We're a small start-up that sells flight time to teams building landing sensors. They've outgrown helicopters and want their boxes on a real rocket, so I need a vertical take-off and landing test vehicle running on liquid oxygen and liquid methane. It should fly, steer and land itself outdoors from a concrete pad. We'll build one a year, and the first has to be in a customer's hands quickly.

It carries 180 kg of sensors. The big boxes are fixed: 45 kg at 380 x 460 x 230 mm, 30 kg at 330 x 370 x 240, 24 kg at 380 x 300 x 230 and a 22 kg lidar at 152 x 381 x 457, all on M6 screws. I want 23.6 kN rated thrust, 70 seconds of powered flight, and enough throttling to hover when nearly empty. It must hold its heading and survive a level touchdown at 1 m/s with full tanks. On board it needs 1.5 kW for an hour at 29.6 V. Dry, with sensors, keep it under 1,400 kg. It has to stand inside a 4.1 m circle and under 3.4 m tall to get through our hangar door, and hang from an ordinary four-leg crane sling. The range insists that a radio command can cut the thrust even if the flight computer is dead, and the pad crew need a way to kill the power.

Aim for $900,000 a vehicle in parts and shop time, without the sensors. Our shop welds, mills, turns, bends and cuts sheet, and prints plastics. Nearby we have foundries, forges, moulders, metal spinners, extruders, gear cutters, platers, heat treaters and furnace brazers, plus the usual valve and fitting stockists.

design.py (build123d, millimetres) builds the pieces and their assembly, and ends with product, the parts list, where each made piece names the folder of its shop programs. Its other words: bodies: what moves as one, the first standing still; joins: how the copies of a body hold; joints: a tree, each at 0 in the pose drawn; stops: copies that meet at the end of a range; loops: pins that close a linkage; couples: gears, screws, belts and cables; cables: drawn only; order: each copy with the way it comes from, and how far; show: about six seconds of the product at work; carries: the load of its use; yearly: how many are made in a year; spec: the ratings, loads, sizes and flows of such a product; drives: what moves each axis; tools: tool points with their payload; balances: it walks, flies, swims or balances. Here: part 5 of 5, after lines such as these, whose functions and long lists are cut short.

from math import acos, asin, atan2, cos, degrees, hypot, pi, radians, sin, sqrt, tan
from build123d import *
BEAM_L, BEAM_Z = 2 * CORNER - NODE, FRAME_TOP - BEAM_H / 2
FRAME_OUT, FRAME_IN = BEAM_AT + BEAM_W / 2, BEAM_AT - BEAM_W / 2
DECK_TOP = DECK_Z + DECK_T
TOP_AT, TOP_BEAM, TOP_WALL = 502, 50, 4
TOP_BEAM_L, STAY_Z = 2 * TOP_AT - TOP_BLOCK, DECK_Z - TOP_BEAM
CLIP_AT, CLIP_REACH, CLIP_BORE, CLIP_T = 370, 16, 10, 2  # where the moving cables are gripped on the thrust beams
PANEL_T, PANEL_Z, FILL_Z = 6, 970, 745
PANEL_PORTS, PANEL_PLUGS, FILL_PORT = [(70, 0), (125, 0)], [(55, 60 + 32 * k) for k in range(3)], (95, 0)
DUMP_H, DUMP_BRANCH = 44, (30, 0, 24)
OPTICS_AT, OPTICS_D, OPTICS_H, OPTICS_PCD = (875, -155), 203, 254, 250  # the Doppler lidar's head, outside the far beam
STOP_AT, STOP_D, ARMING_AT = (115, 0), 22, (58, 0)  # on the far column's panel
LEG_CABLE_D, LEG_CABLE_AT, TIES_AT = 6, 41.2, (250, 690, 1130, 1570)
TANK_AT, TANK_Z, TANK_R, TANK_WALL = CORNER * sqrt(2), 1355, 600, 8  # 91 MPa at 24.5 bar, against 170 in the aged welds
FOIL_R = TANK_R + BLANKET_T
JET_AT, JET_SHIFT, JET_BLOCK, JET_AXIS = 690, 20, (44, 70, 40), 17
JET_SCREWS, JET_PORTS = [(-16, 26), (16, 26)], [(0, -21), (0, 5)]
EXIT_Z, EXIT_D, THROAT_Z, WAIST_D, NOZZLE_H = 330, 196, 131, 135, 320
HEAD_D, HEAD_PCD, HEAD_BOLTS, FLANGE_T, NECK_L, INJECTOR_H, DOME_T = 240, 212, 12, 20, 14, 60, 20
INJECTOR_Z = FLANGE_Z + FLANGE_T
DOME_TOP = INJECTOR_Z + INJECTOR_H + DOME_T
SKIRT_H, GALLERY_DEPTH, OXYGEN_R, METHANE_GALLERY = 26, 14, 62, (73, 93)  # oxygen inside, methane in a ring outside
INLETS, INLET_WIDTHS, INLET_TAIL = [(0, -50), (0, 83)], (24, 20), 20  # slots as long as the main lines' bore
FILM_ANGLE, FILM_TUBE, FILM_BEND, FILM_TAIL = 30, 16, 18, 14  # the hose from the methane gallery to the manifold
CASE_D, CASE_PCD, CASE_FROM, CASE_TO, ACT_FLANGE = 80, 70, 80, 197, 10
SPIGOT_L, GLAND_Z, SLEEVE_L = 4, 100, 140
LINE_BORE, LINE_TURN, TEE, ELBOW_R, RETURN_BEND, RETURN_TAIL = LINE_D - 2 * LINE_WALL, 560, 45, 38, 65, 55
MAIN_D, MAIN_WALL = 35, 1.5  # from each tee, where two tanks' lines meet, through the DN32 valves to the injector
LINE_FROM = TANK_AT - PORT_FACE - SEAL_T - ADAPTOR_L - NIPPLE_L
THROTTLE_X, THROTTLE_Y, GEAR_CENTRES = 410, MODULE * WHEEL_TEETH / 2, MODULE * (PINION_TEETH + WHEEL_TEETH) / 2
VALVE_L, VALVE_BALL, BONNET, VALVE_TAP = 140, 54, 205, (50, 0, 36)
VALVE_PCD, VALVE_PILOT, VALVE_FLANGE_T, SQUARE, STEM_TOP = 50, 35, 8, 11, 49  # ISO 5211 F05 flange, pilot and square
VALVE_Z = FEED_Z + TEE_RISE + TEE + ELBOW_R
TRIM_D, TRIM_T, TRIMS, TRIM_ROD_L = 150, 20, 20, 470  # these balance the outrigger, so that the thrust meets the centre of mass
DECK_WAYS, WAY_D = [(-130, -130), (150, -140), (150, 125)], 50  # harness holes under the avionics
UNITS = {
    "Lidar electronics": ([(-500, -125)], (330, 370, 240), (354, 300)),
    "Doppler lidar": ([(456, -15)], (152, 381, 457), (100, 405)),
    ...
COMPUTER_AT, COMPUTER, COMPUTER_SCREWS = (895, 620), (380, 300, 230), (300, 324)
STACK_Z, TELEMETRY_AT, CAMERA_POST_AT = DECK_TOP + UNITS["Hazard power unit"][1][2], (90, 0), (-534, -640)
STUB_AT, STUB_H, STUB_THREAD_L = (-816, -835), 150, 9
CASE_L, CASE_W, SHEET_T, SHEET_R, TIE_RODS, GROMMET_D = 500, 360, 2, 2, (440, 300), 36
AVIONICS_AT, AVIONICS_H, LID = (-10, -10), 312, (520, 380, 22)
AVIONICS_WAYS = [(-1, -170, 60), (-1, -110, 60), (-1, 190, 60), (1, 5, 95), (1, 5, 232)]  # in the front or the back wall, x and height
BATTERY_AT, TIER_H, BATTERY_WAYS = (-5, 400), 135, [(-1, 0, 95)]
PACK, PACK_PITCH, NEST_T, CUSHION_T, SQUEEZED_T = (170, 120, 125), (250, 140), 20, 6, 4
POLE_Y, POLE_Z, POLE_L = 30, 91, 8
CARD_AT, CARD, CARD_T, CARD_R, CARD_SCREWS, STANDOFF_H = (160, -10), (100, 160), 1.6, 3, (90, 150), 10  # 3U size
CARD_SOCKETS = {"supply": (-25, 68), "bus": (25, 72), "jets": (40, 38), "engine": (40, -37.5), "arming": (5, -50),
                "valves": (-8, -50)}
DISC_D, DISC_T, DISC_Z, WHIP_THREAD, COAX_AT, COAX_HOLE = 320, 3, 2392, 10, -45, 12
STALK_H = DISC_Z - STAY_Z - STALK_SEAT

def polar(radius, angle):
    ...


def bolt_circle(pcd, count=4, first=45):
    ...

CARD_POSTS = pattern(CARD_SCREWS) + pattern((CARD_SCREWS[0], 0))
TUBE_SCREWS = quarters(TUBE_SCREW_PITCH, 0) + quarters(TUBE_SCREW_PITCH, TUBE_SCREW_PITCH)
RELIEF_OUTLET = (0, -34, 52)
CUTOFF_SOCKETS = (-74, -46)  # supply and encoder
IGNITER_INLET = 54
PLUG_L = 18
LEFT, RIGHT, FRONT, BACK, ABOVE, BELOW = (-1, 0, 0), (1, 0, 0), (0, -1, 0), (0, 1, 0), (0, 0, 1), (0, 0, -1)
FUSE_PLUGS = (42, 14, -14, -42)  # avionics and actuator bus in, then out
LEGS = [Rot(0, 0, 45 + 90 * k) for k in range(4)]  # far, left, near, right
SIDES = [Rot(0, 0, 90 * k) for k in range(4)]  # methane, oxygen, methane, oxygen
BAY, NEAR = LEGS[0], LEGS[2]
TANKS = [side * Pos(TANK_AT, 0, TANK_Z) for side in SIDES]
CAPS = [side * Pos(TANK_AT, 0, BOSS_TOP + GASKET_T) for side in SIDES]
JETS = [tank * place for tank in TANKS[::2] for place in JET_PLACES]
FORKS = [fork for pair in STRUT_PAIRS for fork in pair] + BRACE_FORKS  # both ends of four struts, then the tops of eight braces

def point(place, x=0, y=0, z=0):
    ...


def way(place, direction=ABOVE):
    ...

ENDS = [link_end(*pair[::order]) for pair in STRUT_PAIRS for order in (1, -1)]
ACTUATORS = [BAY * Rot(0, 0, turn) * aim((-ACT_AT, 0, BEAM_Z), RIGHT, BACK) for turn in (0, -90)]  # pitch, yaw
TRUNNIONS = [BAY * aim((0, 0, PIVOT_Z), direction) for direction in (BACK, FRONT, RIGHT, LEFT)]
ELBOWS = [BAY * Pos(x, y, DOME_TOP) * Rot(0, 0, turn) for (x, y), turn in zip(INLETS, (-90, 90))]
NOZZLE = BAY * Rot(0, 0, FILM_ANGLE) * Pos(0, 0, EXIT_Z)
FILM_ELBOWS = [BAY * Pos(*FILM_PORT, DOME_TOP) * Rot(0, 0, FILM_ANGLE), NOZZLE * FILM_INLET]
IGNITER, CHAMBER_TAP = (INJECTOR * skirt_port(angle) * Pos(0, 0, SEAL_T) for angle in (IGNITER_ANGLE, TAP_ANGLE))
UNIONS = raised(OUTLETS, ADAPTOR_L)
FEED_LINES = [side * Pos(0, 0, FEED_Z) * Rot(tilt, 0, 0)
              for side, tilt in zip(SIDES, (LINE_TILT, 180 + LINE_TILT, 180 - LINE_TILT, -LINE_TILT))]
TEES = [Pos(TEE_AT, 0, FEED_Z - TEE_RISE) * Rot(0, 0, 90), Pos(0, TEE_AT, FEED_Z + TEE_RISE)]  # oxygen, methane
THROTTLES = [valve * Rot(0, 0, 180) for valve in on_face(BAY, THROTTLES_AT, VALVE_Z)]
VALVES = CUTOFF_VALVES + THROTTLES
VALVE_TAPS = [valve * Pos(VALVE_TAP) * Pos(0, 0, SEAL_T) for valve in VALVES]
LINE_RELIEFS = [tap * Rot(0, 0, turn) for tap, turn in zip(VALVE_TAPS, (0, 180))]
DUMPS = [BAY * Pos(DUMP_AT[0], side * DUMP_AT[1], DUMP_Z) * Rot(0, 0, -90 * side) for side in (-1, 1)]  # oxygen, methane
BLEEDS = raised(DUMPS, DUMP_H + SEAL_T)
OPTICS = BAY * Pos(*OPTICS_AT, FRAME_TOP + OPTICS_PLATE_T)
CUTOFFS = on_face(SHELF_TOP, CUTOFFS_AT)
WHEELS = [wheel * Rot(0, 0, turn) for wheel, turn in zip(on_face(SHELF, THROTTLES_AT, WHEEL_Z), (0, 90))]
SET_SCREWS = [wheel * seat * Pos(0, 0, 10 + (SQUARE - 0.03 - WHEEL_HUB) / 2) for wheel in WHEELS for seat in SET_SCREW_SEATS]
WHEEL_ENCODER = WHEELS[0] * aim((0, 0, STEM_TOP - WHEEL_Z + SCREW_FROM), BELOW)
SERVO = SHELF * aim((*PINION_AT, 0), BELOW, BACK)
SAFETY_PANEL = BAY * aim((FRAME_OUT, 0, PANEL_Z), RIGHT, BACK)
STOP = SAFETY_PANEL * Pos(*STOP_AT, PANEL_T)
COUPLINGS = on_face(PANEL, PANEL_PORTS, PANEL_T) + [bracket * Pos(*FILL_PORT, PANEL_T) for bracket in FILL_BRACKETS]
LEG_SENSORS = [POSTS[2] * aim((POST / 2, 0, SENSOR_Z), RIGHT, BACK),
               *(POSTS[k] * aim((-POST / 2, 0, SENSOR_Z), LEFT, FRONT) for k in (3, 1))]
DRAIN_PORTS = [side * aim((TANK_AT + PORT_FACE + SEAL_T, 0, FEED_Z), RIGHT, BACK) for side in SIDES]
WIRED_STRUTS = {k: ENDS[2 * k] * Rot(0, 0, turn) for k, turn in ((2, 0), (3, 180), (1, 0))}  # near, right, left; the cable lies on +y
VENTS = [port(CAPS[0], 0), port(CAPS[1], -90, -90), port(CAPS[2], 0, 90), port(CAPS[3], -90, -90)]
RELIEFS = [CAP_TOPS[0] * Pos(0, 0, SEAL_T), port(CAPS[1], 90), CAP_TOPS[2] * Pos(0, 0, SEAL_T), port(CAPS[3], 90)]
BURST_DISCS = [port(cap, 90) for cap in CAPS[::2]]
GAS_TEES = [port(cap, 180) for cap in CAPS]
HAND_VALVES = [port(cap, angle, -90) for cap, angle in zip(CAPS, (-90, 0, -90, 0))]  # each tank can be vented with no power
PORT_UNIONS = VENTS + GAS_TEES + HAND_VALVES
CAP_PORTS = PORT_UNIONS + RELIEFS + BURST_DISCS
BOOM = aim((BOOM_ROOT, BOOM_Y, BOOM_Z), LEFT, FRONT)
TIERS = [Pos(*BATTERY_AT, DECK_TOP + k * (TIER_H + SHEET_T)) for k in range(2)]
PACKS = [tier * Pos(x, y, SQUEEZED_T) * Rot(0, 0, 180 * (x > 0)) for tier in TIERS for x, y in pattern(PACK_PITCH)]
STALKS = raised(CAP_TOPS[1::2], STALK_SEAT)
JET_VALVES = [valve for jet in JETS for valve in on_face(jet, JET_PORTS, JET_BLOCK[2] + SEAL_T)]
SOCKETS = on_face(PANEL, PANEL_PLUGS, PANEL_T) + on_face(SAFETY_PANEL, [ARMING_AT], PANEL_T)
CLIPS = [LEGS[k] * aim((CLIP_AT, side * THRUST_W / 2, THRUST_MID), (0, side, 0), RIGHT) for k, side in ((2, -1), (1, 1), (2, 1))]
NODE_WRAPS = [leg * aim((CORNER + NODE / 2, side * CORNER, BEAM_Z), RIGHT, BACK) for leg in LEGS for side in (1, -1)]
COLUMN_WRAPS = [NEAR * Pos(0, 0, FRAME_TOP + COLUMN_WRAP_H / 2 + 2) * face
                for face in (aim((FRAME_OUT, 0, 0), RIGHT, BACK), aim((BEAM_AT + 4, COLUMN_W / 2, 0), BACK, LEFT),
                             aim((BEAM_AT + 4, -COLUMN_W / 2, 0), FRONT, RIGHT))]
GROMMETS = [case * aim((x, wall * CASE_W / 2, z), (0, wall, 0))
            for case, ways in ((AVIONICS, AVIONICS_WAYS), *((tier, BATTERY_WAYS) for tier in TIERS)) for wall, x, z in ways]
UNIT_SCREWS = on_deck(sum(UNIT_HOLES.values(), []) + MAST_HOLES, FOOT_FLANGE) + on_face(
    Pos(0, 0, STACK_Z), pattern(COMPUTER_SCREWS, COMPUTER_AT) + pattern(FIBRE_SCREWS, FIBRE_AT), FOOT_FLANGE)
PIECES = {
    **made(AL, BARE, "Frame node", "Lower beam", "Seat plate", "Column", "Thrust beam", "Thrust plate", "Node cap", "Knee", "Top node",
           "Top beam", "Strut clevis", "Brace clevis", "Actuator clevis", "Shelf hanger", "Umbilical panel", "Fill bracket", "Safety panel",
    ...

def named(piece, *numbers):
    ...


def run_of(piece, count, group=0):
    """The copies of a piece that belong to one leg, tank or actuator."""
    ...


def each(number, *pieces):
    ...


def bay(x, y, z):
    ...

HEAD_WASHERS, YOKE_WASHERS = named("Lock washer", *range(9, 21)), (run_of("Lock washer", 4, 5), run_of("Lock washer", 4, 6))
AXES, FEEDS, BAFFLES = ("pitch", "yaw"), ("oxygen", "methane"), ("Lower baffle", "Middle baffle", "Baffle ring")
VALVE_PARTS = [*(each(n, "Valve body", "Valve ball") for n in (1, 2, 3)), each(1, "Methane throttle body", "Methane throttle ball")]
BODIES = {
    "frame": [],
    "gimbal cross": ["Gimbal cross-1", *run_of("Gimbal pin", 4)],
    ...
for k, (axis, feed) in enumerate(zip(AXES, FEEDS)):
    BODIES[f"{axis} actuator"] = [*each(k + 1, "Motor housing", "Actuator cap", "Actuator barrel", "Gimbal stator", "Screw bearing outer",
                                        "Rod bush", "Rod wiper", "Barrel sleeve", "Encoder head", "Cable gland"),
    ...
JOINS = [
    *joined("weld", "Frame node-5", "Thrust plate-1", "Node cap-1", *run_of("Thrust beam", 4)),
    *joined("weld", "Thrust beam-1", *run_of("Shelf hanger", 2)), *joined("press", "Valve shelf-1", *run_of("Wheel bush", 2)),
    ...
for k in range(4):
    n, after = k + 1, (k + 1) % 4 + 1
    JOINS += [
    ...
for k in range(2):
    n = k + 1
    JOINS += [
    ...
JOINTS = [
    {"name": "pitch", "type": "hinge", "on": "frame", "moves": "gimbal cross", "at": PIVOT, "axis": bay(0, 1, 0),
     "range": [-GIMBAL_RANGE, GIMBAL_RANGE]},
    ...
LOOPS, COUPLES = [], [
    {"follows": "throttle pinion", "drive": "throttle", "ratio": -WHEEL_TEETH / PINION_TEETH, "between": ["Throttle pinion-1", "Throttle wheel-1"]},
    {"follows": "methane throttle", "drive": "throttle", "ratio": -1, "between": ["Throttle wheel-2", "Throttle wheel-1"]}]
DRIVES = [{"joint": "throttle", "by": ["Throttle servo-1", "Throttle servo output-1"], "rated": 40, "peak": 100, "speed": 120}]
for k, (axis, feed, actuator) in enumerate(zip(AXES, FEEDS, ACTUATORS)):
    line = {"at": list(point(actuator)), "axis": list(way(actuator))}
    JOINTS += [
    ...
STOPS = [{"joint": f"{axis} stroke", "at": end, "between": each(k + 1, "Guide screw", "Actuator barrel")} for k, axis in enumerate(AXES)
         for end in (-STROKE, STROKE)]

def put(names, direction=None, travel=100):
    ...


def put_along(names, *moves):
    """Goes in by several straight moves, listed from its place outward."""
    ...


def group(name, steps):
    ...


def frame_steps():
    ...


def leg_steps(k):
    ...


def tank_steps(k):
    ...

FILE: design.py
def valve_steps():
    """The valves and their drives are built up on the shelf, which goes under the thrust beam; then the lines are welded on."""
    steps, shelf = [], [put("Valve shelf-1"), put(run_of("Wheel bush", 2), ABOVE, 30),
                        put(["Throttle servo-1", "Throttle servo output-1"], BELOW, 60), put(run_of("Servo screw", 4), BELOW, 180)]
    for k, (parts, tap) in enumerate(zip(VALVE_PARTS, run_of("Line relief valve", 2) + run_of("Purge valve", 2))):
        steps.append(group(f"valve {k + 1}", [put(parts), *(put_along(copy, (0, 0, 20), way(VALVES[k], (100, 0, 0)))
                                                           for copy in (f"Tap seal-{k + 1}", tap))]))
        shelf.append(put(f"@valve {k + 1}", BELOW, 80))
    shelf += [put(each(n, "Cutoff actuator", "Cutoff output"), ABOVE, 60) for n in (1, 2)]
    shelf += [put_along(bolt, (0, 0, -90), way(BAY, (0, 8 if y > 0 else -8, 0)), way(BAY, (-250, 0, 0)))
              for bolt, (_, y) in zip(run_of("Cutoff bolt", 8), bolt_circle(VALVE_PCD) * 2)]
    shelf += [put_along(bolt, (0, 0, -70), way(BAY, (0, -8 if y > 0 else 8, 0)), way(BAY, (-250, 0, 0)))
              for bolt, (_, y) in zip(run_of("Throttle bolt", 8), bolt_circle(VALVE_PCD) * 2)]
    shelf += [put(run_of("Return bend", 2), way(BAY, RIGHT), 150), put(run_of("Line elbow", 2), way(BAY, LEFT), 60),
              *(put(copy, ABOVE, 60) for copy in ("Throttle pinion-1", "Pinion washer-1", "Small lock washer-17", "Pinion screw-1",
                                                  *run_of("Throttle wheel", 2), "Encoder magnet-3")),
              *(put_along(f"Wheel set screw-{j + 1}", way(seat, (0, 0, 12)), (0, 0, 150)) for j, seat in enumerate(SET_SCREWS)),
              put(run_of("Cover spacer", 4), ABOVE, 30), put("@gear cover", ABOVE, 130), put(run_of("Gear cover screw", 4), ABOVE, 130)]
    steps += [group("gear cover", [put("Gear cover-1"), put("Encoder head-3", BELOW, 60)]), group("valves", shelf),
              put("@valves", BELOW, 700), put(run_of("Shelf bolt", 4), BELOW, 600), put("Riser-1", BELOW, 300),
              put(run_of("Feed tee", 2), BELOW, 300)]
    for k, union in enumerate(UNIONS):
        steps.append(group(f"line {k + 1}", [put(f"Feed line-{k + 1}"), put(f"Union nut-{k + 1}", -way(union), 60),
                                             put(f"Weld nipple-{k + 1}", -way(union), 70),
                                             {"put": [f"Line lagging-{k + 1}"], "in_place": "wound"}]))
    return [*steps, put(["@line 1", "@line 3"], BELOW, 300), put(["@line 2", "@line 4"], BELOW, 300)]


def actuator_steps(k):
    n, out, actuator, pins = k + 1, way(ACTUATORS[k]), ACTUATORS[k], (len(FORKS) + k + 1, len(FORKS) + k + 3)
    rear, front = (named(piece, first + 2 * k) + named(piece, first + 2 * k + 1)
                   for piece, first in (("Jam nut", len(ENDS) + 1), ("Actuator eye", 1)))
    return [
        group(f"rotor {n}", [put(each(n, "Ball screw", "Ball nut")), put(f"Abutment ring-{2 * n}", -out, 120),
                             put(each(n, "Screw bearing inner", "Screw bearing outer"), -out, 120), put(f"Abutment ring-{2 * n - 1}", -out, 120),
                             put(f"Hub key-{n}", way(actuator, RIGHT), 20), put(f"Rotor hub-{n}", -out), put(f"Gimbal rotor-{n}", -out),
                             put(f"Hub nut-{n}", -out, 30),
                             put(f"Encoder magnet-{n}", -out, 20), put(f"Push rod-{n}", out)]),
        group(f"barrel {n}", [put(f"Actuator barrel-{n}"), put(f"Rod bush-{n}", out, 50), put(f"Rod wiper-{n}", out, 20)]),
        group(f"cap {n}", [put(f"Actuator cap-{n}"), put(f"Encoder head-{n}", out, 20)]),
        group(f"actuator {n}", [put(f"Motor housing-{n}"), put(f"Gimbal stator-{n}", -out), put(f"@rotor {n}", out, 130),
                                put(f"@barrel {n}", out, 280), put(run_of("Actuator screw", 4, 2 * k + 1), out, 30),
                                put(f"Guide screw-{n}", way(actuator, RIGHT), 20), put(f"Barrel sleeve-{n}", out, 240),
                                put(f"@cap {n}", -out, 40), put(run_of("Actuator screw", 4, 2 * k), -out, 30),
                                put(f"Cable gland-{n}", ABOVE, 30),
                                *(step for j, side in enumerate((-out, out)) for step in (
                                    put(rear[j], side, 20), put([front[j], f"Actuator ball-{2 * k + j + 1}"], side, 50)))]),
        put(f"@actuator {n}", way(actuator, LEFT if k else RIGHT), 90),
        put(run_of("Collar shim", 2, k), way(actuator, LEFT if k else RIGHT), 60),
        put_along(named("Clevis pin", *pins), (0, 0, 75), way(actuator, (-100, 0, 0)), (0, 0, -450)), put(named("Pin nut", *pins), BELOW, 300)]


def engine_steps():
    return [
        group("upper yoke", [put("Yoke-1"), put("Gimbal bush-1", -way(TRUNNIONS[0]), 25), put("Gimbal bush-2", -way(TRUNNIONS[1]), 25)]),
        put("@upper yoke", BELOW), put(YOKE_WASHERS[0], BELOW, 20), put(run_of("Yoke screw", 4), BELOW, 50), put("Gimbal cross-1", BELOW),
        *(put(f"Gimbal pin-{k + 1}", way(TRUNNIONS[k]), 60) for k in (0, 1)),
        group("lower yoke", [put("Yoke-2"), put("Gimbal bush-3", -way(TRUNNIONS[2]), 25), put("Gimbal bush-4", -way(TRUNNIONS[3]), 25)]),
        group("brazement", [put("Injector-1"), put("Injector dome-1", ABOVE, 40)]),
        group("injector", [put("@brazement"), put([*run_of("Injector elbow", 2), "Film elbow-1"], ABOVE, 40)]),
        group("shell", [put("Nozzle-1"), *(put(copy, ABOVE) for copy in named("Actuator collar", 2, 1)),
                        put("Chamber-1", ABOVE, 70), put("Chamber flange-1", ABOVE, 40)]),
        group("lined shell", [put("@shell"), put("Chamber liner-1", ABOVE, 380), put("Nozzle liner-1", BELOW, 150)]),
        group("engine", [put("@lined shell"), put("Film elbow-2", way(FILM_ELBOWS[1]), 60),
                         put("Chamber seal-1", ABOVE, 20), put("@injector", ABOVE, 40), put(HEAD_WASHERS, ABOVE, 60),
                         put(run_of("Head bolt", HEAD_BOLTS), ABOVE, 120), put("@lower yoke", ABOVE, 70), put(YOKE_WASHERS[1], ABOVE, 20),
                         put(run_of("Yoke screw", 4, 1), ABOVE, 50), *screwed_in("Skirt seal", [IGNITER, CHAMBER_TAP], 20),
                         put("Igniter-1", way(IGNITER), 50), put("Chamber transducer-1", way(CHAMBER_TAP), 50)]),
        put("@engine", BELOW, 600),
        *(put_along(f"Gimbal pin-{k + 1}", way(TRUNNIONS[k], (0, 0, 52)), bay(0, 120, 0), (0, 0, 1300)) for k in (2, 3)),
        *actuator_steps(0), *actuator_steps(1)]


def screwed_in(piece, places, travel=40):
    return [put(f"{piece}-{k + 1}", way(place), travel) for k, place in enumerate(places)]


def tank_top_steps():
    steps = [put(run_of("Cap gasket", 4), ABOVE, 20), put(run_of("Methane cap", 2) + run_of("Oxygen cap", 2), ABOVE, 40),
             put(run_of("Tank stay", 4), ABOVE, 80),
             put(run_of("Spring washer", 16, 1), ABOVE, 20), put(run_of("Cap bolt", 16), ABOVE, 110),
             put(run_of("Lock washer", 8), ABOVE, 70), put(run_of("Stay bolt", 8), ABOVE, 70),
             *screwed_in("Port seal", CAP_PORTS + DRAIN_PORTS, 20), *screwed_in("Port union", PORT_UNIONS),
             *screwed_in("Vent valve", VENTS), *screwed_in("Relief valve", RELIEFS), *screwed_in("Burst disc", BURST_DISCS),
             *screwed_in("Pressurant tee", GAS_TEES), *screwed_in("Drain cap", DRAIN_PORTS),
             *(put(each(k + 1, "Hand valve", "Hand wheel"), way(valve), 40) for k, valve in enumerate(HAND_VALVES)),
             {"put": run_of("Vent streamer", 2), "in_place": "opened"}]  # the eyelet is buttoned over the knob
    for k, jet in enumerate(JETS):
        n = k + 1
        steps += [group(f"jet {n}", [put(f"Jet block-{n}"), put(f"Sealing ring-{n}", way(jet, BACK), 10),
                                     put(f"Jet nozzle-{n}", way(jet, BACK), 60), put(f"Spark plug-{n}", way(jet, FRONT), 30),
                                     put(run_of("Jet valve seal", 2, k), way(jet), 10), put(run_of("Jet valve", 2, k), way(jet), 30)]),
                  put(f"@jet {n}", way(TANKS[k // 2 * 2], RIGHT)), put(run_of("Jet screw", 2, k), way(jet), 60)]
    return steps


def tier_steps(k):
    n = k + 1
    return [put(f"Battery cushion-{2 * n - 1}", ABOVE, 320), put(f"Battery nest-{n}", ABOVE, 320),
            put(run_of("Battery", 4, k) + run_of("Battery spacer", 4, k), ABOVE, 320),
            group(f"cover {n}", [put(f"Battery case-{n}"), put(f"Battery cushion-{2 * n}", BELOW, 150)]), put(f"@cover {n}", ABOVE, 320)]


def deck_steps():
    inside = ["Flight computer-1", *run_of("Servo drive", 3), *run_of("Bus contactor", 2), *run_of("Cutoff relay", 2), "Fuse box-1"]
    outside = [*each(1, "Inertial navigator", "Telemetry radio", "Lidar electronics", "Doppler lidar", "Hazard power unit"),
               *run_of("Termination receiver", 2), "Sensor contactor-1"]
    on_deck_screws = len(UNIT_SCREWS) - 6
    return [
        put("Deck-1", ABOVE), put(run_of("Deck bolt", 4) + run_of("Rib screw", 4), ABOVE, 40), put(run_of("Lifting eye", 4), ABOVE, 70),
        put(run_of("Deck grommet", 3), ABOVE, 20),
        group("boom tube", [put("Boom flange-1"), put("Boom tube-1", LEFT, 30), put("Boom end plate-1", LEFT, 30)]),
        group("boom", [put("Boom top plate-1"), put("Boom back plate-1", BELOW, 30), put(["Boom cheek-1", "Boom web-1"], BELOW, 30),
                       put("Boom root plate-1", LEFT, 30), put("@boom tube", LEFT, 30),
                       *(put_along(copy, (-30, 0, 0), way(BOOM, (2 * x, 2 * y, 0)))
                         for copy, (x, y) in zip([*named("Lock washer", *range(29, 37)), *run_of("Boom screw", 8)], 2 * TUBE_SCREWS)),
                       put("End pad-1", LEFT, 150), put("Edge pad-1", FRONT, 60), put("Sill pad-1", BELOW, 60)]),
        put("@boom", LEFT, 300), put(run_of("Stay bolt", 4, 2), ABOVE, 40),
        *(put_along(copy, (0, 130, 0), (-900, 0, 0)) for copy in [*named("Spring washer", *range(33, 38)), *run_of("Flange bolt", 5)]),
        put("Trim rod-1", LEFT, 620), put("Trim lock nut-1", RIGHT, 220),
        *(put(weight, LEFT, 620) for weight in run_of("Trim weight", TRIMS)),
        put("Trim lock nut-2", LEFT, 220), put("Boom cover-1", LEFT, 40), put(run_of("Cover screw", 4), LEFT, 40),
        group("mast", [put("Mast foot-1"), put("Mast post-1", ABOVE, 30), put("Mast head-1", ABOVE, 30), put("Mast tube-1", ABOVE, 30),
                       put("Mast stud-1", ABOVE, 30), put("Mast bridge-1", RIGHT, 30)]),
        put(inside + outside, ABOVE, 200), put("@mast", ABOVE, 500), put(run_of("Unit screw", on_deck_screws), ABOVE, 750),
        put(["Hazard computer-1", "Fibre box-1"], ABOVE),
        put(named("Unit screw", *range(on_deck_screws + 1, len(UNIT_SCREWS) + 1)), ABOVE, 30),
        put(run_of("Standoff", len(CARD_POSTS)), ABOVE, 20), put("Valve driver card-1", ABOVE, 30),
        put(run_of("Card screw", len(CARD_POSTS)), ABOVE, 20),
        put(run_of("Avionics tie rod", 4) + run_of("Battery tie rod", 4), ABOVE, 30),
        put(run_of("Avionics spacer", 4), ABOVE, 350), put("Avionics case-1", ABOVE, 380), put("Avionics lid-1", ABOVE, 50),
        *tier_steps(0), put("Battery shelf-1", ABOVE, 200), *tier_steps(1),
        put(run_of("Tie lock nut", 8), ABOVE, 30), *screwed_in("Grommet", GROMMETS, 12),
        put([*each(1, "Telemetry antenna", "Patch antenna", "Stub antenna", "Satellite antenna"), *run_of("Antenna stalk", 2)], ABOVE, 50),
        put(run_of("Ground plane", 2), ABOVE, 30), put(run_of("Whip antenna", 2) + run_of("Coax grommet", 2), ABOVE, 40)]


PANEL_FITTINGS = [*run_of("Helium coupling", 2), *each(1, "Methane coupling", "Oxygen coupling"), *run_of("Umbilical socket", 3),
                  "Arming socket-1", each(1, "Stop button", "Stop head")]
ORDER = [
    *frame_steps(), *valve_steps(), *engine_steps(),
    *screwed_in("Cable clip", CLIPS), *screwed_in("Clip screw", CLIPS),
    *(put(copy, way(place), 70) for copy, place in zip(PANEL_FITTINGS, [*COUPLINGS, *SOCKETS, STOP])),
    *(put_along(copy, way(place, (0, 0, -46)), way(place, (160, 0, 0)), way(place, (0, 0, 400)))
      for copy, place in zip([*run_of("Coupling nut", 4), *run_of("Socket nut", 4), "Stop nut-1"], [*COUPLINGS, *SOCKETS, STOP])),
    put("Arming plug-1", way(STOP), 40), put("Live sign-1", way(STOP), 40),
    put(run_of("Dump nozzle", 2), ABOVE, 40), put(named("Coupling nut", 5, 6), BELOW, 60), put(named("Tap seal", 5, 6), ABOVE, 20),
    put(run_of("Bleed valve", 2), ABOVE, 30),
    *(step for k in range(4) for step in leg_steps(k)),
    *(step for k in range(4) for step in tank_steps(k)),
    put("Jet line wrap-1", way(TANKS[2] * Rot(0, 0, 40), RIGHT), 60), *screwed_in("Node wrap", NODE_WRAPS, 20),
    *screwed_in("Column wrap", COLUMN_WRAPS, 20), *tank_top_steps(), *deck_steps(),
    put_along("Doppler head-1", (0, 0, 40), way(OPTICS, (250, 0, 0))),
    *(put_along(screw, (0, 0, 30), way(OPTICS, (0, y / 4, 0)), way(OPTICS, (400, 0, 0)))
      for screw, (_, y) in zip(run_of("Optics screw", 4), bolt_circle(OPTICS_PCD))),
    *(put(names, way(LEG_SENSORS[k]), 30) for k, sensor in enumerate(each(1, "Laser altimeter", "Engine camera", "Plume camera"))
      for names in (sensor, named("Small lock washer", 18 + 2 * k, 19 + 2 * k), run_of("Sensor screw", 2, k))),
    {"put": run_of("Cable tie", len(WIRED_STRUTS) * len(TIES_AT)), "in_place": "tied"},
]


# Cables and hoses

def cable(d, finish, *corners, on="frame", ends_on=None):
    """A run through corners, each rounded to five diameters where there is room; its last point may be on another body."""
    corners = [Vector(corner) for corner in corners]
    legs = [b - a for a, b in zip(corners, corners[1:])]
    through = [[on, list(corners[0]), list(legs[0].normalized())]]
    for k, (before, after) in enumerate(zip(legs, legs[1:])):
        room = min(before.length * (0.95 if k == 0 else 0.48), after.length * (0.95 if k == len(legs) - 2 else 0.48))
        back = min(max(5 * d * tan(radians(before.get_angle(after)) / 2), 0 if before.get_angle(after) > 20 else room), room)
        through += [[on, list(corners[k + 1] + leg.normalized() * side * back), list(leg.normalized())]
                    for leg, side in ((before, -1), (after, 1))]
    if ends_on:
        through.pop()
    return {"d": d, "finish": finish, "through": [*through, [ends_on or on, list(corners[-1]), list(legs[-1].normalized())]]}


def plug(unit, x, y, z, copy=0):
    """A point on a deck unit."""
    at = UNITS[unit][0][copy]
    return Vector(at[0] + x, at[1] + y, DECK_TOP + z)


def rise(at, z):
    return Vector(at.X, at.Y, z)


def jumper(d, finish, start, end, z):
    """From one upright plug to another."""
    return cable(d, finish, start, rise(start, z), rise(end, z), end)


def down_way(start, z, hole, x, y, below):
    """From an upright plug across the avionics case and down through the deck."""
    return [start, rise(start, z), *((DECK_WAYS[hole][0] + x, DECK_WAYS[hole][1] + y, height) for height in (z, below))]


def out_front(start, z, hole, x, up, y):
    """From an upright plug out through a grommet in the front of the avionics case."""
    gx, gz = AVIONICS_AT[0] + AVIONICS_WAYS[hole][1] + x, DECK_TOP + AVIONICS_WAYS[hole][2] + up
    return [start, rise(start, z), (gx, -125, z), (gx, -125, gz), (gx, y, gz)]


def round_tank(side, y, first, last):
    """Along a methane tank's skin, y behind its middle."""
    radius = sqrt((FOIL_R + 9) ** 2 - y ** 2)
    return [(side * (TANK_AT + x), y, TANK_Z + z) for x, z in (polar(radius, first + (last - first) * k / 10) for k in range(11))]


WIRE, POWER, COAX, BRAID = "black rubber", "#8c1d18 plastic", "white plastic", "stainless steel"
CPU = [plug("Flight computer", x, y, 150 + PLUG_L) for y in (-45, 45) for x in (-50, 0, 50)]
DRIVE_OUT, DRIVE_IN = ([plug("Servo drive", x, 0, 110 + PLUG_L, k) for k in range(3)] for x in (-18, 18))
BUS_IN, BUS_OUT = ([plug("Bus contactor", x, 0, 40 + PLUG_L, k) for k in range(2)] for x in (-12, 12))
CARD_PLUGS = {name: Vector(CARD_AT[0] + x, CARD_AT[1] + y, DECK_TOP + STANDOFF_H + CARD_T + 10) for name, (x, y) in CARD_SOCKETS.items()}
GLANDS = [point(actuator, 0, CASE_D / 2 + 25, GLAND_Z) for actuator in ACTUATORS]
FUSED = [plug("Fuse box", x, 0, 110 + PLUG_L) for x in FUSE_PLUGS]
AVIONICS_BUS, ACTUATOR_BUS = FUSED[2:]
SERVO_PLUG = point(SERVO, 0, 36, 145)
CUTOFF_PLUGS, CUTOFF_ENCODERS = ([point(cutoff, x, 0, 126) for cutoff in CUTOFFS] for x in CUTOFF_SOCKETS)
RELAY_OUT, RELAY_IN = ([plug("Cutoff relay", 0, y, 40 + PLUG_L, k) for k in range(2)] for y in (-12, 12))
DRAINS = [point(tee, z=-36) for tee in TEES]
HAZARD, HAZARD_TOP = plug("Hazard power unit", 0, 0, 0), Vector(*COMPUTER_AT, STACK_Z)
SENSORS_IN, SENSORS_OUT = (plug("Sensor contactor", x, 0, 40 + PLUG_L) for x in (-12, 12))


def battery_lead(k, pole):
    """From a pack's pole along the aisle and through the grommets, eight side by side, to its tier's contactor."""
    start, tier, end = point(PACKS[k], PACK[0] / 2 + POLE_L, POLE_Y * (1 - 2 * pole), POLE_Z), TIERS[k // 4], BUS_IN[k // 4]
    x, z = polar(9, 112.5 + 45 * (2 * (k % 4) + pole))
    lane = point(tier, x, -CASE_W / 2 - 75, BATTERY_WAYS[0][2] + z)
    return cable(5, (POWER, WIRE)[pole], start, (lane.X, start.Y, lane.Z), lane, rise(end + (x / 2, -z / 2, 0), lane.Z),
                 end + (x / 2, -z / 2, 0))


def down_strut(k, side):
    """Past the column's head and along a leg's strut, under its ties."""
    return [point(LEGS[k], 780, 90 * side, 2000),
            *(point(WIRED_STRUTS[k], 0, LEG_CABLE_AT, z) for z in (130, TIES_AT[0] - 40, TIES_AT[-1] + 30, TIES_AT[-1] + 55))]


def through_clip(k, shift=0):
    """Down past a thrust beam, through its clip."""
    return [point(CLIPS[k], CLIP_REACH + shift, 0, CLIP_BORE / 2 + CLIP_T) + (0, 0, z) for z in (200, -160)]


def from_cutoff(k, z):
    """From the branch behind a cut-off valve, down under the feed lines."""
    inward = 1 - 2 * k
    return [point(VALVE_TAPS[k], 0, 28 * inward, 26), point(VALVE_TAPS[k], 0, 62 * inward, 26), rise(point(VALVE_TAPS[k], 0, 62 * inward), z)]


def up_stalk(top):
    """Up beside an antenna's stalk, through its ground plane, and onto the whip."""
    return [point(top, COAX_AT, 0, 80), point(top, COAX_AT, 0, STALK_H + 30), point(top, -6, 0, STALK_H + 30)]


# Rails. Lower battery tier: 29.6 V, 120 Ah, through contactor 1 to the fuse box's avionics bus, 42 A. Each branch has its fuse: flight
#   computer 5 A, navigator and radio 5 A, each termination receiver 3 A, lidar electronics 15 A, Doppler lidar 7.5 A, valve driver
#   card 15 A (it makes its own 5 V).
# Upper tier: 29.6 V, 120 Ah, through contactor 2 to its actuator bus, 80 A at peak: servo drives 1 to 3 (40, 40 and 15 A) and
#   each cut-off actuator (7.5 A).
# Both contactors latch, so that a reset of the computer drops neither. They are set over the umbilical; the stop button on the
#   far column trips both, and the computer's watchdog trips contactor 2.
# The hazard power unit feeds its computer (9 A) through the sensor contactor, and holds that shut through the stop button's third
#   contact, which opens when the button is pressed.
# Drive 1 feeds the pitch motor, drive 2 the yaw motor (12 A rated, 32 A peak), drive 3 the throttle servo (5 A); each hybrid
#   cable also carries that motor's encoder (5 V). Drive 3 closes its loop on the absolute encoder over the oxygen wheel.
#   The flight computer commands the drives and the card over RS-422.
# Each cut-off actuator (4 A) is held open from the actuator bus through two relays in series, its own cut-off relay and its
#   termination receiver's, and its spring shuts it when any of the three lets go: the engine never burns without its steering, and
#   jets and igniter, tapped behind the cut-offs, stop with it. The card works the cut-off relays through the arming plug, so gimbal and
#   throttle can be tried with both valves shut. The computer reads each actuator's encoder, and opens it only on a shut throttle.
# The card's fourteen low-side switches work the four roll jets, their sparks, the igniter's valves and its spark, each bleed and each
#   cut-off relay, all eleven fed through the arming plug, and the oxygen vents, the methane vents and the purges. All are off after a
#   reset, and when the computer's line has been silent for 0.1 s.
# The Doppler lidar reports to the flight computer, and reaches its head by fibres through the fibre box. The flash lidar's electronics
#   report to the hazard computer; their gimballed head is not fitted on this vehicle, and their fuse stays out until it is.
# Tank and chamber transducers, the throat's thermocouple, altimeter and cameras go to the computer's inputs.
# A lead with power and signal cores is drawn as one cable
CABLES = [
    *(cable(MAIN_D, BRAID, point(valve, VALVE_L / 2), bay(228, side * THROTTLE_Y, VALVE_Z), bay(222, side * 400, DOME_TOP + ELBOW_R),
            bay(0, side * 400, DOME_TOP + ELBOW_R), point(inlet, ELBOW_R + INLET_TAIL, 0, ELBOW_R), ends_on="engine")
      for valve, inlet, side in zip(THROTTLES, ELBOWS, (-1, 1))),
    cable(FILM_TUBE, BRAID, point(FILM_ELBOWS[0], FILM_BEND + FILM_TAIL, 0, FILM_BEND), point(NOZZLE, 170, 0, DOME_TOP + FILM_BEND - EXIT_Z),
          point(NOZZLE, 170, 0, BEAM_Z - EXIT_Z), point(FILM_ELBOWS[1], 85, 0, FILM_BEND),
          point(FILM_ELBOWS[1], FILM_BEND + FILM_TAIL, 0, FILM_BEND), on="engine"),
    cable(4, "grey plastic", (-34, -59, 465), (-58, -115, 465), (-58, -118, 350), (52, -118, 350), (52, -135, 560), (150, -120, 720),
          point(CHAMBER_TAP, 0, 0, 115), point(CHAMBER_TAP, z=70), on="engine"),
    *(battery_lead(k, pole) for k in range(len(PACKS)) for pole in range(2)),
    *(jumper(10, POWER, start, end, 2300 + 14 * k) for k, (start, end) in enumerate(zip(BUS_OUT, FUSED))),
    *(jumper(6, POWER, ACTUATOR_BUS, end, 2340 + 12 * k) for k, end in enumerate(DRIVE_IN[::-1])),
    jumper(6, POWER, AVIONICS_BUS, CPU[5], 2335), jumper(5, POWER, AVIONICS_BUS, CARD_PLUGS["supply"], 2380),
    *(jumper(4, COAX, CPU[2], end, 2345 + 8 * k) for k, end in enumerate([*DRIVE_IN, CARD_PLUGS["bus"]])),
    *(jumper(3, WIRE, CPU[4], end, 2315 + 8 * k) for k, end in enumerate(BUS_OUT)), jumper(3, WIRE, *BUS_OUT, 2205),
    *(cable(5, POWER, *down_way(start, 2215 + 10 * k, 2, 8 * k - 4, -17, 2000 - 10 * k), bay(640, 45, 1990 - 10 * k), bay(690 + 10 * k, 42, 1880),
            bay(690 + 10 * k, 42, PANEL_Z + 80), bay(665 + 10 * k, x, PANEL_Z), point(SAFETY_PANEL, x, 0, PANEL_T - depth))
      for k, (start, x, depth) in enumerate(((BUS_OUT[1], STOP_AT[0], 45), (CARD_PLUGS["arming"], ARMING_AT[0], 14)))),
    cable(5, BRAID, *from_cutoff(0, 600), bay(0, -330, 600), bay(-149, -290, 833), point(IGNITER, 0, -IGNITER_INLET, 30), ends_on="engine"),
    cable(5, BRAID, *from_cutoff(1, 640), bay(200, 330, 650), bay(0, 300, 690), bay(-149, 290, 833), point(IGNITER, 0, IGNITER_INLET, 30),
          ends_on="engine"),
    cable(9, WIRE, *down_way(DRIVE_OUT[0], 2310, 0, 11, -11, 1950), (-260, -120, 1700), *through_clip(0), rise(GLANDS[0], 880), GLANDS[0],
          ends_on="pitch actuator"),
    cable(9, WIRE, *down_way(DRIVE_OUT[1], 2325, 0, 11, 11, 1950), (-260, 120, 1700), *through_clip(1),
          rise(GLANDS[1], 880), GLANDS[1], ends_on="yaw actuator"),
    cable(8, WIRE, *down_way(DRIVE_OUT[2], 2385, 1, 11, 11, 1950), bay(600, -55, 1850), bay(600, -55, SERVO_PLUG.Z), SERVO_PLUG),
    cable(4, WIRE, *down_way(DRIVE_OUT[2], 2375, 1, 0, 17, 1930), rise(point(WHEELS[0]), 1750), point(WHEEL_ENCODER, z=CASE_FROM + SPIGOT_L)),
    cable(6, WIRE, *down_way(CARD_PLUGS["engine"], 2200, 1, -11, 11, 1900), (-120, -260, 1750), *through_clip(2, 2), point(IGNITER, z=270),
          point(IGNITER, z=80), ends_on="engine"),
    cable(4, COAX, *down_way(CPU[1], 2395, 1, -11, -11, 1900), (-100, -260, 1750), *through_clip(2, -3), bay(-60, -280, 880),
          point(CHAMBER_TAP, z=160), point(CHAMBER_TAP, z=70), ends_on="engine"),

    cable(6, POWER, plug("Termination receiver", 25, 48, 40, 1), (195, -540, 2160), (390, -360, 2160), (390, -360, 1990),
          rise(CUTOFF_PLUGS[0], 1850), CUTOFF_PLUGS[0]),
    cable(6, POWER, plug("Termination receiver", -25, 48, 40), (-195, -540, 2160), (-260, -380, 2160), (-260, -380, 1970),
          rise(CUTOFF_PLUGS[1], 1850), CUTOFF_PLUGS[1]),
    # Open crossovers keep each pair of tanks at one pressure, and so at one level; the check valves are in the helium couplings.
    cable(12, BRAID, *(point(tee, z=90) for tee in GAS_TEES[::2])),
    cable(12, BRAID, point(GAS_TEES[1], z=90), (0, 600, 2029), (0, 300, 2005), (0, -300, 2005), (0, -600, 2029),
          point(GAS_TEES[3], z=90)),
    *(cable(12, BRAID, point(COUPLINGS[k], z=-26), point(NEAR, 600, y, PANEL_Z), point(NEAR, 560, 62 + 14 * k, 1200),
            point(NEAR, 560, 62 + 14 * k, 1750), *end)
      for k, ((y, _), end) in enumerate(zip(PANEL_PORTS, (((-380, -200, 1900), (-380, 0, 1900), (-380, 0, 2023)),
                                                          ((-160, -400, 1900), (0, -400, 1900), (0, -400, 2007)))))),
    cable(14, BRAID, point(COUPLINGS[3], z=-26), point(COUPLINGS[3], z=-330), (190, -150, 575), rise(DRAINS[0], 575), DRAINS[0]),
    cable(14, BRAID, point(COUPLINGS[2], z=-26), point(COUPLINGS[2], z=-150), (-200, 400, 640), rise(DRAINS[1], 630), DRAINS[1]),
    *(cable(6, WIRE, *down_way(CPU[0], 2320 + 10 * k, 0, -14, 8 * k - 8, 2000 - 10 * k), point(NEAR, 640, 45, 1990 - 10 * k),
            point(NEAR, 690 + 10 * k, 42, 1900), point(NEAR, 690 + 10 * k, 42, PANEL_Z + z + 60),
            point(NEAR, 690, y, PANEL_Z + z), point(NEAR, FRAME_OUT - 8, y, PANEL_Z + z)) for k, (y, z) in enumerate(PANEL_PLUGS)),
    cable(LEG_CABLE_D, WIRE, *down_way(CPU[0], 2360, 0, -2, -16, 2020), *down_strut(2, 1), point(NEAR, 1720, 50, 465),
          point(LEG_SENSORS[0], 25, 125, 30), point(LEG_SENSORS[0], 25, 79, 30)),
    cable(LEG_CABLE_D, WIRE, *down_way(CPU[1], 2405, 1, 11, -11, 2020), *down_strut(3, -1), point(LEGS[3], 1725, -50, 450),
          point(LEGS[3], 1765, 0, 340),
          point(LEGS[3], 1750, 80, 290), point(LEG_SENSORS[1], -85, 35, 24), point(LEG_SENSORS[1], -33, 35, 24),
          point(LEG_SENSORS[1], -33, -5, 24)),
    cable(LEG_CABLE_D, WIRE, *down_way(CPU[3], 2390, 2, 0, 17, 2010), *down_strut(1, 1), point(LEGS[1], 1725, 50, 450),
          point(LEGS[1], 1715, 110, 350),
          point(LEG_SENSORS[2], -120, 70, 30), point(LEG_SENSORS[2], -76, 70, 30)),
    # on the deck
    cable(4, COAX, plug("Telemetry radio", -40, 53, 21), (-365, -520, 2135), (-640, -560, 2135), (-790, -720, 2135),
          *((STUB_AT[0] + x, STUB_AT[1], z) for x, z in ((26, 2135), (92, 2170), (92, 2262), (6, 2262)))),
    cable(4, COAX, plug("Telemetry radio", -40, 53, 21), (-365, -530, 2141), (-534, -530, 2141),
          (CAMERA_POST_AT[0], CAMERA_POST_AT[1] + 8, 2141)),
    cable(8, WIRE, *out_front(CPU[2], 2375, 1, 6, 6, -230), (-150, -300, 2186), (-150, -500, 2190), (-40, -500, 2190),
          plug("Inertial navigator", -70, -108, 70)),
    cable(6, COAX, *out_front(CPU[0], 2345, 0, -7, 6, -270), (-285, -480, 2141), plug("Telemetry radio", 40, 53, 21)),
    cable(9, WIRE, *out_front(AVIONICS_BUS, 2400, 0, 5, -5, -290), (-300, -420, 2175), (-635, -400, 2170),
          plug("Lidar electronics", -135, -203, 50)),
    *(jumper(5, POWER, ACTUATOR_BUS, end, 2392 + 10 * k) for k, end in enumerate(RELAY_IN)),
    *(jumper(3, WIRE, CARD_PLUGS["engine"], end, 2285 + 8 * k) for k, end in enumerate(RELAY_IN)),
    cable(4, POWER, *out_front(AVIONICS_BUS, 2384, 1, 6, -8, -235), (-160, -330, 2158), (-170, -550, 2160), plug("Termination receiver", 0, 48, 40)),
    cable(4, POWER, *out_front(AVIONICS_BUS, 2418, 2, -10, 3, -240), (205, -290, 2183), (205, -480, 2178), (170, -550, 2160),
          plug("Termination receiver", 0, 48, 40, 1)),
    cable(5, POWER, *out_front(RELAY_OUT[1], 2230, 1, -6, -6, -240), (-175, -330, 2165), (-145, -540, 2160),
          plug("Termination receiver", 25, 48, 40)),
    cable(5, POWER, *out_front(RELAY_OUT[0], 2275, 2, -7, -6, -235), (215, -290, 2170), (215, -480, 2165), (145, -550, 2160),
          plug("Termination receiver", -25, 48, 40, 1)),
    cable(8, WIRE, *out_front(AVIONICS_BUS, 2365, 2, 7, -4, -235), (290, -235, 2180), (300, -165, 2180),
          plug("Doppler lidar", -94, -150, 60)),
    cable(7, COAX, *out_front(CPU[2], 2408, 2, 0, 8, -260), (560, -290, 2160), (590, 250, 2160), (620, 440, 2190),
          HAZARD + (-208, -120, 70)),
    cable(5, COAX, plug("Inertial navigator", 70, -108, 70), (100, -510, 2190), (292, -400, 2190), (292, -88, 2250), (292, -88, 2600),
          (292, -60, 2680), (292, -60, 2780)),
    cable(5, COAX, plug("Doppler lidar", 0, -60, 475), (456, -75, 2680), (345, -130, 2700), (320, -165, 2490),
          plug("Doppler lidar", -94, -150, 370)),
    cable(5, COAX, *out_front(CPU[5], 2398, 2, 9, 7, -225), (280, -225, 2200), (310, -165, 2270), plug("Doppler lidar", -94, -150, 150)),
    cable(4, "green plastic", plug("Doppler lidar", 20, 208, 150), (476, 250, 2270), (660, 250, 2300), (790, 270, 2390), (790, 322, 2390)),
    cable(6, "green plastic", (870, 322, 2390), (870, 280, 2390), (900, 280, 2070), (760, 420, 1890), bay(770, -62, 1780), bay(770, -62, 1130),
          point(OPTICS, z=380), point(OPTICS, z=OPTICS_H + PLUG_L)),
    cable(7, COAX, plug("Lidar electronics", 90, 203, 45), (-410, 250, 2165), (-410, 250, 2085), (360, 310, 2085), (360, 310, 2220),
          (560, 530, 2410), HAZARD_TOP + (-208, -90, 60)),
    cable(8, "green plastic", (790, 322, 2390), (790, 280, 2400),
          *((830 + x, 328 - k, 2500 + z) for k, (x, z) in enumerate(polar(62, 180 - 45 * k) for k in range(14))),
          (830, 300, 2460), (830, 340, 2460)),
    *(cable(7, finish, HAZARD_TOP + (208, y, z), HAZARD_TOP + (out, y, z), HAZARD + (out, y - 20, z - 20), HAZARD + (208, y - 20, z - 20))
      for y, z, out, finish in ((-110, 180, 330, COAX), (-110, 90, 280, WIRE), (-40, 180, 350, WIRE), (-40, 90, 300, COAX),
                                (30, 180, 370, COAX))),
    cable(7, POWER, HAZARD + (208, 30, 70), HAZARD + (253, 30, 70), rise(SENSORS_IN, 2235), SENSORS_IN),
    cable(7, POWER, SENSORS_OUT, rise(SENSORS_OUT, 2260), HAZARD_TOP + (270, 30, 90), HAZARD_TOP + (208, 30, 90)),
    cable(3, WIRE, SENSORS_OUT + (7, 0, 0), SENSORS_OUT + (7, 0, 32), (1235, 745, 2210), (1235, 745, 1990), (1150, 514, 1990),
          (600, 514, 1990), bay(775, 45, 1975), bay(710, 42, 1880), bay(710, 42, PANEL_Z + 80), bay(685, 118, PANEL_Z + 6),
          point(SAFETY_PANEL, 118, 6, PANEL_T - 45)),
    cable(5, WIRE, plug("Telemetry radio", -40, 53, 21), (-365, -460, 2141), (-360, -400, 2141), (-360, -400, 2030), (400, 330, 2030),
          (400, 330, 2200), (660, 620, 2400), (660, 620, 2640), HAZARD_TOP + (55, 0, 290)),
    cable(4, WIRE, plug("Termination receiver", 25, -30, 40, 1), (195, -760, 2160), (60, -900, 2130), *up_stalk(STALKS[1])),
    cable(4, WIRE, plug("Termination receiver", -25, 48, 40), (-195, -560, 2160), (-230, -400, 2160), (-230, -400, 2042), (-60, 760, 2042),
          (-60, 800, 2160), *up_stalk(STALKS[0])),
    cable(8, BRAID, *(point(VENTS[0], x, 0, z) for x, z in ((0, 172), (0, 232), (125, 232), (125, 160), (125, 127)))),  # pilot line
    # A braid bonds the deck's ring to the lower frame.
    cable(10, BRAID, (-TOP_AT - TOP_BEAM / 2, -330, STAY_Z + 25), (-600, -330, STAY_Z + 25), (-600, -330, 1960), point(NEAR, 758, -72, 1850),
          point(NEAR, 758, -72, 1100), point(NEAR, 758, -92, 900), point(NEAR, 758, -92, 680), point(NEAR, FRAME_OUT + 4, -92, BEAM_Z)),
]
for k, (side, cap, vent) in enumerate(zip(SIDES, CAPS, VENTS)):
    hole, (x, y) = (2, polar(13, 45 + 90 * k))
    CABLES += [
        cable(4, COAX, *down_way(CPU[3 + k % 2], 2355 + 8 * k, hole, x, y, 2045 - 6 * k), point(side, 700, 30, 2040),
              point(side, 790, 10, 2150), point(cap, -110, 0, 160), point(GAS_TEES[k], 78, 0, 55)),
        cable(5, WIRE, *down_way(CARD_PLUGS["valves"], 2200 + 8 * k, hole, x / 3, y / 3, 1990 - 8 * k), point(side, 760, -150, 1990),
              point(side, 980, -290, 2010), point(vent, 132, 0, 200), point(vent, 132, 0, 127)),
    ]
# Each side's line relief blows out of its dump nozzle, and the side is purged behind its throttle with the helium of its own tanks.
for k, (side, crossover) in enumerate(((-1, (0, 124, 1999)), (1, (124, 0, 2023)))):
    relief, purge, bleed = LINE_RELIEFS[k], VALVE_TAPS[k + 2], BLEEDS[k]
    CABLES += [
        cable(8, BRAID, point(relief, *RELIEF_OUTLET), point(relief, 0, -110, RELIEF_OUTLET[2]), bay(330, 500 * side, 760),
              point(DUMPS[k], 110, 0, DUMP_BRANCH[2]), point(DUMPS[k], *DUMP_BRANCH)),
        cable(6, BRAID, point(purge, 28, 0, 26), point(purge, 115, 0, 26), rise(point(purge, 115), 1800), rise(Vector(crossover), 1900), crossover),
        cable(5, WIRE, *down_way(CARD_PLUGS["valves"], 2235 + 8 * k, 1, 0, 3 * side, 1900), bay(245, 110 * side, 1750), bay(245, 110 * side, 1000),
              point(purge, z=135), point(purge, z=90)),
        cable(4, WIRE, *down_way(CARD_PLUGS["engine"], 2252 + 8 * k, 1, 0, -17 + 7 * k, 1880 - 10 * k), bay(45, 620 * side, 1800),
              bay(45, 620 * side, 900), point(bleed, z=160), point(bleed, z=90)),
        cable(4, COAX, *down_way(CPU[4], 2372 + 8 * k, 1, -17 * side, 0, 1940), rise(CUTOFF_ENCODERS[k], 1820), CUTOFF_ENCODERS[k]),
    ]
# Each propellant runs past the lower and the upper jet's valve and back to its bleed, which chills line and pods in before the flight,
# and is pulsed in flight to keep liquid at the valves. The jets' hoses are lagged
SUPPLY_WAYS = [[[], []], [[(280, 430, 620), (-420, 220, 690)], [(-420, 235, 700)]]]
RETURN_WAYS = [[[bay(330, -480, 645)], [bay(630, -230, 640), bay(630, 630, 640)]],
               [[bay(-150, 650, 655), bay(240, 650, 655), bay(600, 380, 625), bay(600, -630, 625)], [bay(-150, 635, 658)]]]
for k, side in enumerate((1, -1)):
    upper, lower = ([point(valve, z=90) for valve in JET_VALVES[j:j + 2]] for j in (4 * k, 4 * k + 2))
    out = Vector(side, 0, 0)
    CABLES += [
        cable(7, WIRE, *down_way(CARD_PLUGS["jets"], 2240 + 10 * k, 2, 16 * side, 0, 1950), *round_tank(side, 130, 112, 24),
              rise(upper[0], 1560), upper[0]),
        *(cable(6, BRAID, *from_cutoff(j, 620 + 30 * j), *SUPPLY_WAYS[k][j],
                (side * 600, 150 + 15 * j, 660), *round_tank(side, 150 + 15 * j, -116, -24), rise(end, 1160), end)
          for j, end in enumerate(lower)),
        *(cable(d, finish, low, rise(low, 1190), rise(low + out * reach, 1190), rise(high + out * reach, 1530), rise(high, 1530), high)
          for j, (low, high) in enumerate(zip(lower, upper)) for d, reach, finish in ((6, 38 + 8 * j, BRAID), (4, 54 + 6 * j, WIRE))),
        *(cable(6, BRAID, start, rise(start, 1518), (start.X - 40 * side, 150 + 15 * j, 1505 + 15 * j), *round_tank(side, 180 + 15 * j, 6, -116),
                (side * 615, 180 + 15 * j, 642 - 10 * j), *RETURN_WAYS[k][j], *(point(BLEEDS[j], 0, y * (1 - 2 * k), 26) for y in (90, 28)))
          for j, start in enumerate(upper)),
        cable(4, WIRE, upper[0], rise(upper[0], 1535), rise(upper[1], 1535), upper[1]),
        *(cable(4, POWER, point(jet, 0, -87, JET_AXIS), point(jet, 0, -125, JET_AXIS), point(jet, 0, -110, 170),
                point(jet, *JET_PORTS[0], 170), point(jet, *JET_PORTS[0], 130)) for jet in JETS[2 * k:2 * k + 2]),
    ]

product = {
    "name": "Vertical test bed rocket lander",
    "yearly": 1,
    "pieces": PIECES,
    "bodies": BODIES,
    "joins": JOINS,
    "joints": JOINTS,
    "loops": LOOPS,
    "couples": COUPLES,
    "stops": STOPS,
    "drives": DRIVES,
    "tools": [{"on": "Deck-1", "at": [0, 0, DECK_TOP], "payload_kg": 180}],
    "balances": True,  # it flies: the gimbal steers it, and the fixed jets roll it
    "cables": CABLES,
    "order": ORDER,
    "show": [
        {"move": {"oxygen cutoff": 90, "methane cutoff": 90}, "seconds": 0.6},
        {"move": {"throttle": 90}, "seconds": 0.9},
        {"move": {"pitch": 6}, "seconds": 0.6},
        {"move": {"pitch": 0, "yaw": 6}, "seconds": 0.6},
        {"move": {"pitch": -6, "yaw": 0, "throttle": 55}, "seconds": 0.6},
        {"move": {"pitch": 0, "yaw": -6}, "seconds": 0.6},
        {"move": {"yaw": 0, "throttle": 70}, "seconds": 0.6},
        {"move": {"throttle": 0}, "seconds": 0.8},
        {"move": {"oxygen cutoff": 0, "methane cutoff": 0}, "seconds": 0.6},
    ],
    "carries": [{"on": ["Deck-1"], "newtons": 1770}, {"on": run_of("Sump", 4), "newtons": 9300}],
    "spec": {
        "grams": 1090000, "volts": 29.6, "watts": 1500, "run_hours": 1, "use": "vehicle, outdoor",
        "loads": [{"on": "Injector-1", "newtons": 26400, "way": list(ABOVE), "at": [0, 0, INJECTOR_Z + SKIRT_H]},
                  {"in": "Hemisphere-1", "bar": 24.5}, {"in": "Chamber-1", "bar": 19}],  # the throttle wide open on full tanks
        "flows": [{"of": f"liquid {feed}", "bar": 24.5, "in": list(point(FEED_LINES[1 - k], LINE_FROM - 10)),
                   "out": list(point(THROTTLES[k], VALVE_L / 2 - 5)),
                   "open": {f"{feed} cutoff": 90, "throttle": 90}, "shut": {f"{feed} cutoff": 0, "throttle": 90}, "bore": 20}
                  for k, feed in enumerate(FEEDS)],
    },
}
